We sell light cooking gear to hikers and want to add a small wood-burning camping stove. It must burn twigs found on the spot, so that the user carries no fuel.

1. Volume is 20,000 a year. The aim is a works cost of 18 US dollars or less, with tools written off over three years.
2. The complete stove weighs no more than 260 g.
3. Packed, it fits a round rucksack pocket 150 mm across and 170 mm deep.
4. It opens and packs without tools. No more than one piece may come away from the rest, and moving parts stay where they are left when the stove is picked up.
5. It carries anything from a mug with a 70 mm base to a pan with a 200 mm base, with at least 10 mm between the fire's outlet and the pot for the flames.
6. It carries a 2 kg pot over a full fire, and 5 kg cold without permanent set.
7. On level ground it does not tip, even if the pot's weight comes down on one support first.
8. A handful of sticks 60 mm across can be fed in while the pot stays on.
9. The fire stays at least 30 mm above the ground, and falling ash is caught.
10. It withstands wall temperatures of about 500 C, rain and wet ash, and nothing may burn or flake off it.

Our shop does general sheet metal work: laser cutting, welding, turning and milling, press work, bending, tumbling, blasting and powder coating. We buy castings, springs, wire forms, fasteners, cold-headed parts and plastics from regular suppliers.

---

**What the load does**

Three supports share the pot, so 5 kg (50 N) puts 16.7 N on each, and the 2 kg pot puts 6.7 N on each. The second case is the harder one. Titanium grade 2 yields at about 275 MPa cold but only about 90 MPa at 500 C, so strength falls to a third while the load falls to 40%.

**One wall, and which metal**

A double wall burns cleaner. An inner wall 110 mm across, 100 mm high and 0.4 mm thick adds π x 110 x 100 x 0.4 mm3 of titanium, or 62 g. The single-wall stove comes to 230 g, so that breaks the 260 g limit. Loose panels that slot together pack flatter, but the brief allows only one loose piece. I choose a single-wall can.

Stainless steel is cheaper. At 0.4 mm throughout, a stainless can and ash pan weigh about 240 g, which leaves 20 g for the legs, the pot supports and their rivets, which weigh over 30 g even when mostly titanium. The sheet is therefore titanium grade 2, left bare. Bare metal has nothing to flake and saves a coating step.

The can is 130 mm across and 124 mm high in 0.6 mm sheet, and weighs about 155 g. A 0.8 mm wall would add 52 g and break the limit.

**Drawn, not welded**

A rolled shell needs a seam welded under argon, then a separate floor. At 20,000 a year the cost aim favours a drawn cup, which has its floor already. The blank is about 285 mm across, 2.2 times the cup, which is too much for one draw. It is drawn, annealed and redrawn. The lower edge has a 4 mm outside radius, and all openings are pierced after drawing.

A bead 2 mm deep, 21 mm under the rim, stiffens the open end. It is rolled last and takes up wall, so the cup is first trimmed 1.1 mm high.

The feed window is 73 mm wide and 70 mm high. Its sill is 22 mm above the underside, which keeps embers in. The floor has 17 air holes of 8.5 mm, 965 mm2 in all. The ring between pan and floor is 22 mm high and offers about nine times that area, so it does not choke the draught.

**Supports for a mug and a frying pan**

Fixed prongs on the rim stand 65 mm from the axis, and a 70 mm mug needs support within 35 mm. A loose cross would be a second loose piece. I use three flat arms that swing over the top, with teeth on both edges. Swung in, they lie level and their teeth reach to 27 mm from the axis. Swung out, they rise 6 degrees and a wide pan sits on the last teeth, 93 mm from the axis. The pot stands about 11 mm over the rim with the arms in and 15 mm with them out.

Each arm has one bent tab that serves as both stops. Out, it lies on the top edge of the arm's bracket. In, its side butts on the bracket's inner edge. The pot presses it onto either stop, so no latch is needed.

The tab is the tight spot. With the arm out, 16.7 N x 33.8 mm / 4.8 mm gives 117 N on it. In its bend, where it is 4.75 mm wide and 1 mm thick, that force acts 1.6 mm away, which gives about 240 MPa. The tab widens toward its root for this reason.

**Feet under the load**

Upright legs would put the feet 58.5 mm from the axis. A 2 kg pan landing on one arm at 93 mm would then tip a 230 g stove. The legs therefore lean out 42 degrees, and their feet reach 93 mm. Feet that far out do not fit the 150 mm pocket, so the legs fold in under the floor. The arms' brackets are set 5.5 degrees round from the legs, because each arm stands beside its rivet. This brings each arm over a leg.

Each leg is a 0.8 mm channel with two flat feet. A lip on its web butts on a tongue of the leg bracket. The tongue lies against the can's lower corner, which backs it. At the toe, 16.7 N x 34.7 mm / 8.2 mm puts 71 N on the stop. The foot lies outside the pivot, so weight keeps the leg open.

**Pivots that stay put**

Titanium running on titanium galls, so pivot rivets and washers are stainless. Each rivet has a 3.9 mm shoulder and is set hard against it. The shoulder's length, not the riveter's hand, leaves 0.8 mm for a wave washer with a free height of 1.2 mm. I estimate about 5 N at the arm's tip or the foot to move a new joint. A 10 mm sleeve inside each leg stops the washers from closing the channel.

**The one loose piece**

The ash pan is a 0.5 mm dish, 133 mm across and 13 mm deep. It lies on the ground between the legs. Packed, it is turned over and pushed onto the three arm brackets, whose outer edges lean out to 0.3 mm more than its inside radius and grip it. It closes the can without a clip.

**Making and buying**

Arms, arm brackets, legs and leg brackets come from progressive dies and are tumbled. At 60,000 of each a year this suits the cost aim better than laser cutting and separate bending. Inside bends are 1.5 thicknesses, except the arm's tab at one thickness, which lets its flat lie on the bracket. Both are tighter than the two thicknesses of grade 2's standard bend test, so they need a trial for cracks.

Pivot rivets are cold headed. Titanium semi-tubular rivets and M3 washers for wall and floor, wave washers and sleeves are bought.

**Order of assembly**

1. Rivet the bare leg brackets under the floor, before a leg's pivot blocks the punch.
2. Fit each leg with its sleeve and two wave washers between the ears, then push the pivot rivet through and roll it over.
3. Rivet each arm to its bracket with a wave washer between them.
4. Seat the brackets in their rim notches and rivet them to the wall.
5. Stand the stove over its pan.

**Check against the brief**

The model that follows still lacks the three changes called for below, under 4, 7 and 9, and cannot be released without them.

1. Cost: not costed. The drawn cup, strip-fed small pieces, bought rivets and bare finish serve it. Sheet, bought pieces, labour and tools spread over 60,000 stoves have to be priced against the 18 dollars before release.
2. Mass: 230 g as the model stands. Whether the changes under 7 and 9 keep within the 30 g left is still to be worked out.
3. Packed size: met, about 134 mm across and 151 mm high with the lid on, for a pocket of 150 x 170 mm.
4. Tools and loose pieces: met, only the pan comes away. Holding position: missed after a hot fire, which will relax the washers. Their 301 spring steel has to give way to a nickel alloy that keeps its spring at 500 C, such as X-750, and then be tested. The stops do not depend on them.
5. Flame gap: met. The smallest is about 11 mm, with the arms in, where 10 mm is asked. Pots: met. A 200 mm pan reaches 7 mm past the last teeth. The arms' lower edge has seven teeth, so a 70 mm mug overlaps the last ones by about 8 mm and need not stand centred.
6. Load:
   - 5 kg cold: missed by a trace. The tab's seat, the bracket's relief notch and the wall under the rivet's washer should yield at the skin, an estimated 0.01 mm at the arm's tip.
   - 2 kg over fire: missed by the sum, test to follow. The tab sees about 96 MPa against 90 MPa, and the wall at an arm bracket an estimated 94 MPa, so both will bed in slightly. Creep is not worked out, and the new sizes have to allow for it. The cure for both loads is under 7.
7. Tipping: met, but the outermost tooth is only about 0.3 mm inside the line of the toes. The stove's own weight, without the loose pan, adds about 8 mm to that under a 2 kg pot and about 3 mm under 5 kg. Strength is the weak spot here: a whole 2 kg pot on one arm puts about 290 MPa in its tab, which is past yield cold and would bend it over a full fire. The pot must be set down level. Nobody can be relied on for that over a fire, so the tab, its bracket and the wall there must bear all 20 N hot, and so must the leg below, its bracket and the floor at its rivet. That also covers 5 kg cold on one arm, since 50 N x 90 / 275 is 16 N. Their sizes have to be worked out within the 30 g left, with the tab still clear of the pot and the arm's bracket still inside the lid.
8. Feeding: met, the window's 73 x 70 mm passes a 60 mm handful.
9. Ground: height met, the floor is 35 mm up and needs 30 mm. Ash: met under the grate, but missed for sticks that burn outside the window, since the pan is hardly wider than the can. The pan needs a flap that folds out below the window and, when packed, stays folded and lets the pan still fit as the lid. Its reach has to be tried, and its weight comes out of the same 30 g.
10. Heat and weather: bare titanium and stainless leave no coat to burn or flake. Rain and wet ash do not attack titanium. Stainless 304 can rust after long spells near 500 C, so the pivot rivets and sleeves must pass a trial in wet ash or change to 321. Long use in fire is to be tested.

I accept three more trade-offs. The lid is a cover, not a seal. The stove must be lifted off its pan before the legs fold. The rear leg folds about 2 degrees further than the others, because its heels dip into two air holes.

design.py (build123d, millimetres) builds the pieces and their assembly, and ends with product, the parts list, where each made piece names the folder of its shop programs. Its other words: bodies: what moves as one, the first standing still; joins: how the copies of a body hold; joints: a tree, each at 0 in the pose drawn; holds_by: the pair that keeps a setting, or hand, or load; loose: taken away before the rest moves; lifted: off the floor for this move; flexible: thin and springy; stops: copies that meet at the end of a range; order: each copy with the way it comes from, and how far; show: about six seconds of the product at work; set: formed after fitting; beside: lies by the product; carries: the load of its use; yearly: how many are made in a year; spec: the ratings, loads, sizes and flows of such a product.

FILE: design.py
"""Titanium can stove for wood: a drawn firebox on three folding legs, with three folding pot arms and an ash pan."""
from math import acos, asin, atan2, ceil, cos, degrees, hypot, radians, sin, sqrt, tan

from build123d import *


# Sheet, with no coat
TITANIUM, STAINLESS, MATT = "titanium grade 2", "stainless steel 304", "titanium"
WALL, PAN_T = 0.6, 0.5  # firebox and pan
ARM_T, LEG_T, CLEVIS_T = 1.0, 0.8, 1.0  # arms with their brackets, legs, and leg brackets
ARM_BEND, LEG_BEND, CLEVIS_BEND = (1.5 * t for t in (ARM_T, LEG_T, CLEVIS_T))
RELIEF, RELIEF_DEPTH, RELIEF_R = 1.3, 0.6, 0.5  # notches beside the bends

# Semi-tubular rivets and ISO 7089 M3 washers
RIVET_D, RIVET_HOLE, RIVET_BORE = 3, 3.1, 2.1
HEAD_D, HEAD_H, HEAD_RIM = 5.5, 0.9, 0.2
CLINCH_D, CLINCH_H, CLINCH_ALLOWANCE, BORE_DEPTH = 4.5, 0.7, 1.8, 0.6
WASHER_D, WASHER_BORE, WASHER_T = 7, 3.2, 0.5

# Pivots: a rivet is set hard against its shoulder, whose length squeezes thin wave washers to a light drag
PIVOT_HEAD_D, PIVOT_HEAD_H = 6.5, 1.2
SHOULDER_D, PIVOT_HOLE, CHEEK_HOLE = 3.9, 4, 4.1
SPRING_D, SPRING_BORE, SPRING_T, SPRING_WAVES = 9, 4.3, 0.2, 3
SPRING_FREE, SPRING_GAP = 1.2, 0.8  # its height when free, and as fitted
SPACER_D, SPACER_BORE, SPACER_L = 5, 4.2, 10  # backs a leg's cheeks against the washers

# Firebox
BOX_R, BOX_H, BOX_CORNER = 65, 124, 4
FLOOR_Z = 35
RIM_Z = FLOOR_Z + BOX_H
BEAD_DROP, BEAD_DEPTH, BEAD_ROOT, BEAD_BLEND = 21, 2, 1.5, 5
BEAD_FLANK = degrees(acos(1 - BEAD_DEPTH / (BEAD_ROOT + BEAD_BLEND)))
CUP_H = BOX_H + 2 * (BEAD_ROOT + BEAD_BLEND) * (radians(BEAD_FLANK) - sin(radians(BEAD_FLANK)))  # before the bead takes up wall
WINDOW_W, WINDOW_H, WINDOW_CORNER, SILL = 73, 70, 7, 22
CROWN_H, CROWN_TOP, CROWN_FOOT, CROWN_BLEND = 2.5, 30, 44, 10  # the floor's raised middle
AIR_D = 8.5
OUTER_RING, OUTER_COUNT = 53, 12  # every fourth place takes a leg's rivet
INNER_RING, INNER_COUNT = 22.5, 8
LEG_ANGLES = (90, 210, 330)
ARM_ANGLES = [angle + 5.5 for angle in LEG_ANGLES]  # of the wall rivets: each arm then stands over a leg
WALL_RIVET_DROP = 8.5
KEY_W, KEY_DEPTH = 1.1, 0.5  # a notch in the rim takes each bracket's shoulder, so that it can't turn on its rivet

# Ash pan; upturned, it is pushed over the three arm brackets, which grip it as a lid
PAN_R, PAN_H, PAN_CORNER = 66.5, 13, 2.5
LID_PINCH = 0.3  # on the radius
NOTCH_TOP, NOTCH_BOTTOM, NOTCH_DEPTH = 43, 27, 3.5

# Pot arm, about its pivot
ARM_PIVOT_R, ARM_PIVOT_RISE, ARM_SIDE = 59, 5.2, 4.7  # from the axis, over the rim, beside the wall rivet
ARM_TILT = 6  # upward when swung out
ARM_HALF = 4.5
TOOTH_PITCH, TOOTH_H, TOOTH_TIP, TOOTH_ROOT = 4.1, 2, 0.8, 0.6
TOP_TEETH, TOP_FIRST = 7, 10
LOW_TEETH, LOW_FIRST = 7, 8.5
NOSE_L, NOSE_H, NOSE_R = 37.5, 3.7, 1.2
TAB_FROM, TAB_TO, TAB_FLAT = 3.5, 7, 1.2
TAB_BEND = ARM_T  # coined tight, so that the tab's flat lies on the lug
TAB_ROOT, TAB_FLARE = 1, 70  # the tab widens to its root over so many degrees of its bend

# Arm bracket, about the arm's pivot: the tab lies on the lug's top when the arm is out, and butts on its inner edge when it is in
LUG_TOP, LUG_SIDE = ARM_HALF + TAB_BEND, ARM_SIDE + ARM_T + SPRING_GAP
LUG_R, LUG_OUT, LUG_TAPER, LUG_CORNER = 5, 6.2, 17, 0.6
STOP_H = 3  # under the rim, the inner edge runs upright so far, square to the tab
LUG_SEAT = sqrt((PAN_R - PAN_T + LID_PINCH) ** 2 - (LUG_SIDE + ARM_T) ** 2) - ARM_PIVOT_R  # the outer edge leans, to lead the lid on
LEAF_H, LEAF_CORNER, LEAF_END = 13.5, 1.4, 1.5
LEAF_FROM, LEAF_TO = 3.5, 4.5  # degrees of wall that the leaf follows, each side of its rivet
LEAF_MID = -ARM_PIVOT_RISE - WALL_RIVET_DROP
LEAF_R = BOX_R - WALL - ARM_T
LEAF_FLAT = (LUG_SIDE - ARM_BEND - (LEAF_R - ARM_BEND) * sin(radians(LEAF_FROM))) / cos(radians(LEAF_FROM))
LEAF_ROOT = (LEAF_R - ARM_BEND) * cos(radians(LEAF_FROM)) - LEAF_FLAT * sin(radians(LEAF_FROM)) - ARM_PIVOT_R
ARM_SWING = 180 - ARM_TILT

# Leg, about its pivot
LEG_PIVOT_R, LEG_PIVOT_Z, LEG_SPLAY = 58.5, 28.5, 42
LEG_W, LEG_DEPTH, LEG_L = SPACER_L + 2 * LEG_T, 6, 43.5
WEB_OUT, WEB_TOP = 8.5, 0.3  # from the pivot to the web's outer face, and down the leg to the channel's top end
EYE_R, KNEE, KNEE_R = 4, 9.5, 2
SLOT_L, SLOT_W, SLOT_PLACES = 12.5, 3, (13.5, 31.5)
HEEL, TOE, FOOT_W, FOOT_CORNER = 24.5, 35, 4.5, 1
FOOT_ROOT = 31  # the foot's bend ends short of the channel's
CHEEK_ROOT = WEB_OUT - LEG_T - LEG_BEND
ANKLE_Z = LEG_T + LEG_BEND - LEG_PIVOT_Z
WEB_FLAT = LEG_W - 2 * (LEG_T + LEG_BEND)
# Folded, the heel meets the floor's raised middle
LEG_SWING = 180 - degrees(atan2(LEG_PIVOT_Z, HEEL) - asin((FLOOR_Z + CROWN_H - LEG_PIVOT_Z) / hypot(HEEL, LEG_PIVOT_Z)))
REAR_DIP = 1.9  # degrees more for the rear leg, whose heels dip into two air holes

# Leg bracket, about the leg's pivot
EAR_R, EAR_GAP = 4.8, LEG_W + 2 * SPRING_GAP
HEADROOM = FLOOR_Z - CLEVIS_T - LEG_PIVOT_Z
TAIL, TAIL_W, BASE_CORNER = -13, 17.5, 1
PEG_D, PEG_H, PEG_HOLE, PEG_AT = 2.5, 0.5, 2.7, (-9.5, -5.2)  # a half-sheared peg keeps it from turning
BASE_FLAT = EAR_GAP - 2 * CLEVIS_BEND

# The open stop: a lip on the web butts square on the bracket's tongue, which is bent up to lie on the firebox's corner
TONGUE_W, TONGUE_FLAT, LIP_W = BASE_FLAT - 2 * RELIEF, 1.5, WEB_FLAT - 2 * RELIEF_DEPTH
TONGUE_ROOT = BOX_R - BOX_CORNER - LEG_PIVOT_R + (BOX_CORNER - CLEVIS_BEND) * tan(radians(LEG_SPLAY / 2))
LIP_TOP = TONGUE_ROOT * sin(radians(LEG_SPLAY)) + (CLEVIS_BEND + CLEVIS_T) * (1 - cos(radians(LEG_SPLAY))) - HEADROOM * cos(radians(LEG_SPLAY))

WALL_GRIP = WASHER_T + WALL + ARM_T
FLOOR_GRIP = WASHER_T + WALL + CLEVIS_T
ARM_SHOULDER = ARM_T + SPRING_GAP
LEG_SHOULDER = CLEVIS_T + EAR_GAP


def polar(radius, angle):
    return radius * cos(radians(angle)), radius * sin(radians(angle))


def outline(*corners):
    """A face from corners (x, y) or (x, y, radius)."""
    with BuildSketch() as shape:
        with BuildLine():
            FilletPolyline(*[c[:2] for c in corners], radius=[c[2] if len(c) > 2 else 0 for c in corners], close=True)
        make_face()
    face = shape.face()
    return face if face.normal_at().Z > 0 else -face


def folded(start, heading, thickness, *moves):
    """The section of a bent strip, along its inner face: a move is a length, or (radius, angle) to the left."""
    with BuildSketch() as section:
        with BuildLine():
            at, way = Vector(start), Vector(polar(1, heading))
            for move in moves:
                edge = JernArc(at, way, *move) if isinstance(move, tuple) else Line(at, at + way * move)
                at, way = edge @ 1, edge % 1
            offset(amount=thickness, side=Side.RIGHT)
        make_face()
    face = section.face()
    return face if face.normal_at().Z > 0 else -face


def floor_holes():
    """(x, y, diameter) of the air holes, and of each leg bracket's rivet and peg."""
    outer = [LEG_ANGLES[0] + 360 * i / OUTER_COUNT for i in range(OUTER_COUNT)]
    holes = [(*polar(OUTER_RING, a), RIVET_HOLE if a % 360 in LEG_ANGLES else AIR_D) for a in outer]
    holes += [(*polar(INNER_RING, 360 * (i + 0.5) / INNER_COUNT), AIR_D) for i in range(INNER_COUNT)]
    peg = Vector(LEG_PIVOT_R + PEG_AT[0], PEG_AT[1])
    holes += [(*tuple(peg.rotate(Axis.Z, a))[:2], PEG_HOLE) for a in LEG_ANGLES]
    return holes


def firebox_profile(inset, bead):
    """Half the section of the solid that the firebox's outside (inset 0) or inside (inset WALL) bounds."""
    r, z, top = BOX_R - inset, BOX_H - BEAD_DROP, BOX_H if bead else CUP_H
    slope = atan2(CROWN_H, CROWN_FOOT - CROWN_TOP)
    shift = inset * tan(slope / 2)
    corners = [(0, CROWN_H + inset), (CROWN_TOP + shift, CROWN_H + inset, CROWN_BLEND + inset),
               (CROWN_FOOT + shift, inset, CROWN_BLEND - inset), (r, inset, BOX_CORNER - inset), (r, top), (0, top)]
    with BuildSketch() as profile:
        add(outline(*corners))
        if bead:
            with BuildLine():
                low = JernArc((r, z - polar(BEAD_ROOT + BEAD_BLEND, BEAD_FLANK)[1]), (0, 1), BEAD_BLEND - inset, BEAD_FLANK)
                root = JernArc(low @ 1, low % 1, BEAD_ROOT + inset, -2 * BEAD_FLANK)
                high = JernArc(root @ 1, root % 1, BEAD_BLEND - inset, BEAD_FLANK)
                Line(high @ 1, low @ 0)
            make_face(mode=Mode.SUBTRACT)
    return profile.sketch


def make_firebox(bead=True):
    with BuildPart() as box:
        for inset, mode in ((0, Mode.ADD), (WALL, Mode.SUBTRACT)):
            with BuildSketch(Plane.XZ):
                add(firebox_profile(inset, bead))
            revolve(axis=Axis.Z, mode=mode)
        with BuildSketch(Plane.XZ):  # feed window
            with Locations((0, SILL + WINDOW_H / 2)):
                RectangleRounded(WINDOW_W, WINDOW_H, WINDOW_CORNER)
        extrude(amount=BOX_R, mode=Mode.SUBTRACT)
        with BuildSketch():  # grate
            for x, y, d in floor_holes():
                with Locations((x, y)):
                    Circle(d / 2)
        extrude(amount=CROWN_H + WALL, mode=Mode.SUBTRACT)
        for angle in ARM_ANGLES:  # rivet hole and notch for each arm bracket
            with BuildSketch(Plane((0, 0, BOX_H if bead else CUP_H), x_dir=polar(1, angle + 90), z_dir=polar(1, angle))):
                with Locations((0, -WALL_RIVET_DROP)):
                    Circle(RIVET_HOLE / 2)
                with Locations((-LUG_SIDE - ARM_T / 2, 0)):
                    Rectangle(KEY_W, 2 * KEY_DEPTH)
            extrude(amount=BOX_R, mode=Mode.SUBTRACT)
    return box.part


def pan_profile(inset):
    """Half the section of the solid that the pan's outside (inset 0) or inside (inset PAN_T) bounds."""
    return outline((0, inset), (PAN_R - inset, inset, PAN_CORNER - inset), (PAN_R - inset, PAN_H), (0, PAN_H))


def notch_corners():
    low, high = PAN_H - NOTCH_DEPTH, PAN_H
    wide = NOTCH_TOP / 2
    return [(-NOTCH_BOTTOM / 2, low, PAN_CORNER), (NOTCH_BOTTOM / 2, low, PAN_CORNER), (wide, high), (-wide, high)]


def make_ash_pan():
    with BuildPart() as pan:
        for inset, mode in ((0, Mode.ADD), (PAN_T, Mode.SUBTRACT)):
            with BuildSketch(Plane.XZ):
                add(pan_profile(inset))
            revolve(axis=Axis.Z, mode=mode)
        with BuildSketch(Plane.XZ):
            add(outline(*notch_corners()))
        extrude(amount=PAN_R, mode=Mode.SUBTRACT)
    return pan.part


def teeth(first, count, side):
    """The corners of a row of teeth, outward from the root before the first."""
    return [(first + (i - 1) * TOOTH_PITCH / 2, side * (ARM_HALF + i % 2 * TOOTH_H), TOOTH_TIP if i % 2 else TOOTH_ROOT)
            for i in range(2 * count)]


def arm_blade():
    with BuildSketch() as blade:
        add(outline((0, -ARM_HALF), *teeth(LOW_FIRST, LOW_TEETH, -1), (NOSE_L, NOSE_H, NOSE_R),
                    *reversed(teeth(TOP_FIRST, TOP_TEETH, 1)), (0, ARM_HALF)))
        Circle(ARM_HALF)
        Circle(PIVOT_HOLE / 2, mode=Mode.SUBTRACT)
    return blade.sketch


def make_pot_arm():
    bend = (0, -ARM_T - TAB_BEND, ARM_HALF)
    with BuildPart() as arm:
        with BuildSketch(Plane.XZ):
            add(arm_blade())
        extrude(amount=ARM_T)
        with BuildSketch(Plane(bend)):  # the stop tab's flare
            with Locations((TAB_ROOT, TAB_BEND)):
                Rectangle(TAB_FROM - TAB_ROOT, ARM_T, align=Align.MIN)
        revolve(axis=Axis(bend, (1, 0, 0)), revolution_arc=TAB_FLARE)
        for share in (0, 0.5, 1):
            with BuildSketch(Plane(bend).rotated((share * TAB_FLARE, 0, 0))):
                with Locations((0, TAB_BEND - ARM_T / 2)):
                    Rectangle(TAB_ROOT + share * (TAB_FROM - TAB_ROOT), 2 * ARM_T, align=Align.MIN)
        loft(mode=Mode.SUBTRACT)
        with BuildSketch(Plane.YZ.offset(TAB_FROM)):  # stop tab
            add(folded((-ARM_T, ARM_HALF), 90, ARM_T, (TAB_BEND, 90), TAB_FLAT))
        extrude(amount=TAB_TO - TAB_FROM)
    return arm.part


def bracket_lug():
    low, high = LEAF_MID - LEAF_H / 2, LEAF_MID + LEAF_H / 2
    shoulder, notch = -ARM_PIVOT_RISE - KEY_DEPTH, LEAF_ROOT - RELIEF_DEPTH
    top, rise, taper = LUG_TOP / cos(radians(ARM_TILT)), tan(radians(ARM_TILT)), tan(radians(LUG_TAPER))
    crown, stop = -(TAB_FROM + (ARM_PIVOT_RISE + top) * taper) / (1 + rise * taper), -ARM_PIVOT_RISE - STOP_H
    with BuildSketch() as lug:
        add(outline((LEAF_ROOT, low), (LEAF_ROOT, high), (notch, high, RELIEF_R), (notch, shoulder, RELIEF_R),
                    (LUG_SEAT, shoulder, LUG_CORNER), (LUG_OUT, top + LUG_OUT * rise, LUG_CORNER), (crown, top + crown * rise, LUG_R),
                    (-TAB_FROM, -ARM_PIVOT_RISE, LUG_CORNER), (-TAB_FROM, stop, LUG_CORNER), ((stop - low) * taper - TAB_FROM, low, LUG_CORNER)))
        Circle(RIVET_HOLE / 2, mode=Mode.SUBTRACT)
    return lug.sketch


def make_arm_bracket():
    with BuildPart() as bracket:
        with BuildSketch(Plane.XY.offset(LEAF_MID)):  # the leaf, curved to lie on the wall
            add(folded((LEAF_ROOT, -LUG_SIDE), 0, ARM_T, (ARM_BEND, 90 - LEAF_FROM), LEAF_FLAT, (LEAF_R, LEAF_FROM + LEAF_TO), LEAF_END))
        extrude(amount=LEAF_H / 2, both=True)
        fillet(bracket.faces().sort_by(Axis.Y)[-1].edges().sort_by(SortBy.LENGTH)[:2], LEAF_CORNER)
        with BuildSketch(Plane.YZ):
            with Locations((0, LEAF_MID)):
                Circle(RIVET_HOLE / 2)
        extrude(amount=LUG_OUT, mode=Mode.SUBTRACT)
        with BuildSketch(Plane.XZ.offset(LUG_SIDE)):
            add(bracket_lug())
        extrude(amount=ARM_T)
    return bracket.part


def on_leg(along, out):
    """(x, z) of the place that lies so far down the leg from its pivot, and so far toward the web."""
    return tuple(Vector(out, -along).rotate(Axis.Z, LEG_SPLAY))[:2]


def at_height(out, z):
    """The place at height z on a line along the leg."""
    return (out - z * sin(radians(LEG_SPLAY))) / cos(radians(LEG_SPLAY)), z


def leg_cheek():
    back = WEB_OUT - LEG_DEPTH
    knee = on_leg(KNEE, back)
    under_eye = polar(EYE_R, degrees(atan2(knee[1], knee[0]) - acos(EYE_R / hypot(*knee))))
    shin, relief = (back - HEEL * cos(radians(LEG_SPLAY))) / sin(radians(LEG_SPLAY)), ANKLE_Z + RELIEF_DEPTH
    with BuildSketch() as cheek:
        add(outline((0, EYE_R), under_eye, (*knee, KNEE_R), (HEEL, shin, KNEE_R),
                    (HEEL, ANKLE_Z), (FOOT_ROOT, ANKLE_Z), (FOOT_ROOT, relief, RELIEF_R), at_height(CHEEK_ROOT, relief),
                    on_leg(WEB_TOP, CHEEK_ROOT)))
        Circle(EYE_R)
        Circle(CHEEK_HOLE / 2, mode=Mode.SUBTRACT)
    return cheek.sketch


def leg_foot():
    """The flat of a foot, outward from its bend."""
    return outline((HEEL, 0), (FOOT_ROOT, 0), (TOE, RELIEF, FOOT_CORNER), (TOE - FOOT_CORNER, FOOT_W, FOOT_CORNER),
                   (HEEL, FOOT_W, FOOT_CORNER))


def leg_lip():
    """The flat of the stop lip: across the web, and up the leg from its pivot."""
    return outline((-LIP_W / 2, -WEB_TOP), (LIP_W / 2, -WEB_TOP), (LIP_W / 2, -LIP_TOP, RELIEF_R), (-LIP_W / 2, -LIP_TOP, RELIEF_R))


def make_leg():
    with BuildPart() as leg:
        with BuildSketch(Plane.XZ.offset(-LEG_W / 2)):
            add(leg_cheek())
        extrude(amount=LEG_T)
        with BuildSketch(Plane.YZ.offset(HEEL)):  # the bend into the foot
            add(folded((LEG_W / 2, ANKLE_Z), -90, LEG_T, (LEG_BEND, 90)))
        extrude(amount=FOOT_ROOT - HEEL)
        with BuildSketch(Plane((0, LEG_W / 2 + LEG_BEND, -LEG_PIVOT_Z))):
            add(leg_foot())
        extrude(amount=LEG_T)
        mirror(about=Plane.XZ)
        web = Plane.XY.rotated((0, -LEG_SPLAY, 0))
        with BuildSketch(web.offset(-WEB_TOP)):
            add(folded((CHEEK_ROOT, LEG_T - LEG_W / 2), 0, LEG_T, (LEG_BEND, 90), WEB_FLAT, (LEG_BEND, 90)))
        extrude(amount=WEB_TOP - LEG_L)
        face = Plane.YZ.rotated((0, -LEG_SPLAY, 0)).offset(WEB_OUT)
        with BuildSketch(face):
            add(leg_lip())
        extrude(amount=-LEG_T)
        with BuildSketch(face):
            with Locations(*[(0, -along) for along in SLOT_PLACES]):
                SlotOverall(SLOT_L, SLOT_W, rotation=90)
        extrude(amount=-LEG_T, mode=Mode.SUBTRACT)
    return leg.part


def bracket_base():
    spine, wide, root, step = BASE_FLAT / 2 - RELIEF_DEPTH, TAIL_W / 2, BASE_FLAT / 2, -EAR_R - RELIEF
    slit = TONGUE_ROOT - RELIEF_DEPTH
    side = [(TAIL, wide, BASE_CORNER), (step, wide, BASE_CORNER), (step, spine, RELIEF_R), (-EAR_R, spine, RELIEF_R), (-EAR_R, root),
            (slit, root), (slit, TONGUE_W / 2, RELIEF_R), (TONGUE_ROOT, TONGUE_W / 2)]
    with BuildSketch() as base:
        add(outline(*[(c[0], -c[1], *c[2:]) for c in side], *reversed(side)))
        with Locations((OUTER_RING - LEG_PIVOT_R, 0)):
            Circle(RIVET_HOLE / 2, mode=Mode.SUBTRACT)
    return base.sketch


def bracket_ear(hole):
    with BuildSketch() as ear:
        Rectangle(2 * EAR_R, HEADROOM - CLEVIS_BEND, align=(Align.CENTER, Align.MIN))
        with BuildLine():
            arc = CenterArc((0, 0), EAR_R, 180, 180)
            Line(arc @ 1, arc @ 0)
        make_face()
        Circle(hole / 2, mode=Mode.SUBTRACT)
    return ear.sketch


def make_leg_bracket():
    with BuildPart() as bracket:
        with BuildSketch(Plane.YZ):
            add(folded((-BASE_FLAT / 2, HEADROOM), 180, CLEVIS_T, (CLEVIS_BEND, 90)))
        extrude(amount=EAR_R, both=True)
        mirror(about=Plane.XZ)
        for side, hole in ((1, RIVET_HOLE), (-1, PIVOT_HOLE)):  # the rivet's shoulder passes one ear and butts on the other
            with BuildSketch(Plane.XZ.offset(side * EAR_GAP / 2)):
                add(bracket_ear(hole))
            extrude(amount=side * CLEVIS_T)
        with BuildSketch(Plane.XZ):  # stop tongue
            add(folded((TONGUE_ROOT, HEADROOM + CLEVIS_T), 0, CLEVIS_T, (CLEVIS_BEND, LEG_SPLAY), TONGUE_FLAT))
        extrude(amount=TONGUE_W / 2, both=True)
        with BuildSketch(Plane.XY.offset(HEADROOM)):
            add(bracket_base())
        extrude(amount=CLEVIS_T)
        for z, mode in ((HEADROOM + CLEVIS_T, Mode.ADD), (HEADROOM, Mode.SUBTRACT)):  # peg above, pit below
            with BuildSketch(Plane.XY.offset(z)):
                with Locations(PEG_AT):
                    Circle(PEG_D / 2)
            extrude(amount=PEG_H, mode=mode)
    return bracket.part


def make_rivet(grip, shoulder=0):
    """A semi-tubular rivet as set: the head bears on z = 0, and the rolled end grips so much beyond the shoulder."""
    head, high = (PIVOT_HEAD_D / 2, PIVOT_HEAD_H) if shoulder else (HEAD_D / 2, HEAD_H)
    step, end = [(SHOULDER_D / 2, 0), (SHOULDER_D / 2, -shoulder)] if shoulder else [], -shoulder - grip
    with BuildPart() as rivet:
        with BuildSketch(Plane.XZ):
            with BuildLine():
                dome = TangentArc((0, high), (head, HEAD_RIM), tangent=(1, 0))
                shank = Polyline(dome @ 1, (head, 0), *step, (RIVET_D / 2, -shoulder), (RIVET_D / 2, end), (CLINCH_D / 2, end))
                roll = ThreePointArc(shank @ 1, ((CLINCH_D + RIVET_BORE) / 4, end - CLINCH_H), (RIVET_BORE / 2, end))
                Polyline(roll @ 1, (RIVET_BORE / 2, end + BORE_DEPTH / 2), (0, end + BORE_DEPTH), dome @ 0)
            make_face()
        revolve(axis=Axis.Z)
    return rivet.part


def make_arm_rivet():
    return make_rivet(ARM_T, ARM_SHOULDER)


def make_leg_rivet():
    return make_rivet(CLEVIS_T, LEG_SHOULDER)

def make_washer(outside=WASHER_D, bore=WASHER_BORE, thickness=WASHER_T):
    with BuildPart() as washer:
        with BuildSketch():
            Circle(outside / 2)
            Circle(bore / 2, mode=Mode.SUBTRACT)
        extrude(amount=thickness)
    return washer.part


def make_wave_washer():
    """At its free height about the middle of its gap: the crests stand into the faces that they press."""
    middle, rise = (SPRING_GAP - SPRING_T) / 2, (SPRING_FREE - SPRING_T) / 2
    rims = [Edge.make_spline([(*polar(d / 2, a), middle + rise * cos(radians(SPRING_WAVES * a))) for a in range(0, 360, 10)], periodic=True)
            for d in (SPRING_BORE, SPRING_D)]
    with BuildPart() as washer:
        extrude(Face.make_surface_from_curves(*rims), amount=SPRING_T, dir=(0, 0, 1))
    return washer.part

ARM_PIVOTS = [Rot(0, 0, angle) * Pos(ARM_PIVOT_R, 0, RIM_Z + ARM_PIVOT_RISE) for angle in ARM_ANGLES]
LEG_PIVOTS = [Rot(0, 0, angle) * Pos(LEG_PIVOT_R, 0, LEG_PIVOT_Z) for angle in LEG_ANGLES]
WALL_SEATS = [Rot(0, 0, angle) * Pos(BOX_R, 0, RIM_Z - WALL_RIVET_DROP) * Rot(0, 90, 0) for angle in ARM_ANGLES]
FLOOR_SEATS = [Rot(0, 0, angle) * Pos(OUTER_RING, 0, FLOOR_Z + WALL) for angle in LEG_ANGLES]

if __name__ == "__main__":
    arm, arm_bracket, leg, leg_bracket, washer = make_pot_arm(), make_arm_bracket(), make_leg(), make_leg_bracket(), make_washer()
    wall_rivet, floor_rivet, arm_rivet, leg_rivet = make_rivet(WALL_GRIP), make_rivet(FLOOR_GRIP), make_arm_rivet(), make_leg_rivet()
    spring, spacer = make_wave_washer(), make_washer(SPACER_D, SPACER_BORE, SPACER_L)
    across = Rot(-90, 0, 0)
    spring_seats = [pivot * Pos(0, -LUG_SIDE, 0) * across for pivot in ARM_PIVOTS]
    spring_seats += [pivot * Rot(0, 0, turn) * Pos(0, LEG_W / 2, 0) * across for turn in (180, 0) for pivot in LEG_PIVOTS]
    assembly = Compound(children=[
        Location((0, 0, FLOOR_Z)) * make_firebox(),  # Firebox-1
        Location((0, 0, 0)) * make_ash_pan(),  # Ash pan-1
        *[pivot * arm_bracket for pivot in ARM_PIVOTS],  # Arm bracket
        *[pivot * Pos(0, -ARM_SIDE, 0) * Rot(0, -ARM_TILT, 0) * arm for pivot in ARM_PIVOTS],  # Pot arm
        *[seat * spring for seat in spring_seats],  # Pivot washer
        *[pivot * Pos(0, -ARM_SIDE, 0) * across * arm_rivet for pivot in ARM_PIVOTS],  # Arm rivet
        *[seat * washer for seat in WALL_SEATS + FLOOR_SEATS],  # Head washer
        *[seat * Pos(0, 0, WASHER_T) * wall_rivet for seat in WALL_SEATS],  # Wall rivet
        *[seat * Pos(0, 0, WASHER_T) * floor_rivet for seat in FLOOR_SEATS],  # Floor rivet
        *[pivot * leg_bracket for pivot in LEG_PIVOTS],  # Leg bracket
        *[pivot * leg for pivot in LEG_PIVOTS],  # Leg
        *[pivot * Pos(0, -SPACER_L / 2, 0) * across * spacer for pivot in LEG_PIVOTS],  # Leg spacer
        *[pivot * Pos(0, EAR_GAP / 2 + CLEVIS_T, 0) * across * leg_rivet for pivot in LEG_PIVOTS],  # Leg rivet
    ])


def way(angle, z=0):
    return [*polar(1, angle), z]


def rivet_entry(grip):
    """The stock length that takes this grip: it may be up to 0.3 under the rivet's rated one."""
    length = ceil(grip + CLINCH_ALLOWANCE)
    return {"bought": f"semi-tubular rivet {RIVET_D} x {length}, oval head, titanium, grips {length - CLINCH_ALLOWANCE:g}",
            "material": TITANIUM, "finish": MATT, "set": True}


ARMS = list(zip((1, 2, 3), ARM_ANGLES, ARM_PIVOTS))
LEGS = list(zip((1, 2, 3), LEG_ANGLES, LEG_PIVOTS))
FOLDED = {n: LEG_SWING + REAR_DIP * (n == 1) for n, *_ in LEGS}
POT_NEWTONS, PAN_AWAY = 50, 35

product = {
    "name": "Titanium wood camping stove",
    "yearly": 20000,
    "pieces": {
        **{name: {"folder": name.lower().replace(" ", "_"), "material": TITANIUM, "finish": MATT}
           for name in ("Firebox", "Ash pan", "Pot arm", "Arm bracket", "Leg", "Leg bracket")},
        "Wall rivet": rivet_entry(WALL_GRIP),
        "Floor rivet": rivet_entry(FLOOR_GRIP),
        "Head washer": {"bought": "ISO7089 M3", "material": TITANIUM, "finish": MATT},
        # What rubs in a pivot is stainless, so that no titanium runs on titanium
        **{name: {"folder": name.lower().replace(" ", "_"), "material": STAINLESS, "finish": "stainless steel", "set": True}
           for name in ("Arm rivet", "Leg rivet")},
        "Pivot washer": {"bought": f"wave spring washer {SPRING_BORE} x {SPRING_D} x {SPRING_T}, {SPRING_WAVES} waves, free height {SPRING_FREE}, 70 N",
                         "material": "stainless spring steel 301", "finish": "stainless steel", "flexible": True},
        "Leg spacer": {"bought": f"round spacer M4 x {SPACER_L}, bore {SPACER_BORE}, outside {SPACER_D}, stainless",
                       "material": STAINLESS, "finish": "stainless steel"},
    },
    "bodies": {"stove": [], "pan": ["Ash pan-1"], **{f"arm {n}": [f"Pot arm-{n}"] for n, *_ in ARMS},
               **{f"leg {n}": [f"Leg-{n}", f"Leg spacer-{n}"] for n, *_ in LEGS}},
    "joins": [[f"{rivet}-{n}", f"{bracket}-{n}", "stake"] for n in (1, 2, 3) for rivet, bracket in (
        ("Wall rivet", "Arm bracket"), ("Arm rivet", "Arm bracket"), ("Floor rivet", "Leg bracket"), ("Leg rivet", "Leg bracket"))],
    "joints": [
        # The pan has no guide and stays on the ground: it is the stove that is lifted off before the legs fold
        {"name": "pan", "type": "slide", "on": "stove", "moves": "pan", "at": [0, 0, 0], "axis": [0, 0, -1], "range": [0, PAN_AWAY], "loose": True},
        # The pot's weight keeps an arm on either stop. Between them its wave washer holds it, by pressing it against the rivet's head
        *[{"name": f"arm {n}", "type": "hinge", "on": "stove", "moves": f"arm {n}", "at": list((pivot * Pos(0, -ARM_SIDE, 0)).position),
           "axis": way(angle - 90), "range": [0, ARM_SWING], "holds_by": [f"Pivot washer-{n}", f"Pot arm-{n}"]} for n, angle, pivot in ARMS],
        # The stove's weight keeps a leg on its open stop. Lifted or folded, it is held by a wave washer on each cheek
        *[{"name": f"leg {n}", "type": "hinge", "on": "stove", "moves": f"leg {n}", "at": list(pivot.position),
           "axis": way(angle + 90), "range": [0, FOLDED[n]], "holds_by": [f"Pivot washer-{n + 3}", f"Leg-{n}"], "lifted": True}
          for n, angle, pivot in LEGS],
    ],
    "stops": [
        *[{"joint": f"arm {n}", "at": at, "between": [f"Pot arm-{n}", f"Arm bracket-{n}"]} for n, *_ in ARMS for at in (0, ARM_SWING)],
        *[{"joint": f"leg {n}", "at": 0, "between": [f"Leg-{n}", f"Leg bracket-{n}"]} for n, *_ in LEGS],
        *[{"joint": f"leg {n}", "at": FOLDED[n], "between": [f"Leg-{n}", "Firebox-1"]} for n, *_ in LEGS],
    ],
    "order": [
        {"put": ["Firebox-1"]},
        # The brackets are riveted on bare: a leg's pivot would stand in the way of the floor rivet's punch
        {"put": [f"Leg bracket-{n}" for n, *_ in LEGS], "from": [0, 0, -1], "travel": 20},
        {"put": [f"Head washer-{n + 3}" for n, *_ in LEGS], "from": [0, 0, 1], "travel": 130},
        {"put": [f"Floor rivet-{n}" for n, *_ in LEGS], "from": [0, 0, 1], "travel": 130},
        *[step for n, angle, _ in LEGS for step in (
            {"group": f"leg set {n}", "steps": [
                {"put": [f"Leg-{n}"]},
                {"put": [f"Leg spacer-{n}"], "from": way(angle + 180), "travel": 20},
                {"put": [f"Pivot washer-{n + 3}"], "from": way(angle - 90), "travel": 20},
                {"put": [f"Pivot washer-{n + 6}"], "from": way(angle + 90), "travel": 20}]},
            {"put": [f"@leg set {n}"], "from": [0, 0, -1], "travel": 20},
            {"put": [f"Leg rivet-{n}"], "from": way(angle + 90), "travel": 30})],
        *[step for n, angle, _ in ARMS for step in (
            {"group": f"support {n}", "steps": [
                {"put": [f"Arm bracket-{n}"]},
                {"put": [f"Pivot washer-{n}"], "from": way(angle + 90), "travel": 20},
                {"put": [f"Pot arm-{n}"], "from": way(angle + 90), "travel": 20},
                {"put": [f"Arm rivet-{n}"], "from": way(angle + 90), "travel": 20}]},
            {"put": [f"@support {n}"], "from": [0, 0, 1], "travel": 30},
            {"put": [f"Head washer-{n}"], "from": way(angle), "travel": 40},
            {"put": [f"Wall rivet-{n}"], "from": way(angle), "travel": 40})],
        {"put": ["Ash pan-1"], "from": [0, 0, -1], "travel": 20},
    ],
    "beside": ["Ash pan-1"],  # it lies on the ground between the legs, fixed to nothing
    "show": [
        {"move": {f"arm {n}": ARM_SWING for n, *_ in ARMS}, "seconds": 1.5},
        {"move": {"pan": PAN_AWAY}, "seconds": 0.5},
        {"move": {f"leg {n}": FOLDED[n] for n, *_ in LEGS}, "seconds": 1.5},
        {"move": {f"leg {n}": 0 for n, *_ in LEGS}, "seconds": 1.5},
        {"move": {"pan": 0}, "seconds": 0.5},
        {"move": {f"arm {n}": 0 for n, *_ in ARMS}, "seconds": 1.5},
    ],
    "carries": [*[{"on": [f"Pot arm-{n}"], "newtons": POT_NEWTONS / 3} for n, *_ in ARMS],
                {"on": [f"Arm bracket-{n}" for n, *_ in ARMS], "newtons": POT_NEWTONS}],
    "spec": {
        "size": [170, None, 170], "grams": 230, "hot": {"Firebox-1": 500},
        # A wide pan bears on the outermost teeth
        "loads": [{"on": f"Pot arm-{n}", "newtons": POT_NEWTONS / 3, "way": [0, 0, -1],
                   "at": list((pivot * Rot(0, -ARM_TILT, 0) * Pos(TOP_FIRST + (TOP_TEETH - 1) * TOOTH_PITCH, -ARM_SIDE - ARM_T / 2, ARM_HALF)).position)}
                  for n, _, pivot in ARMS],
        # Draught: from under the grate, up through the fire and out at the rim
        "flows": [{"of": "air", "bar": 0, "in": [*polar(OUTER_RING, 0), FLOOR_Z - 1], "out": [0, 0, RIM_Z - 1], "bore": 8}],
    },
}
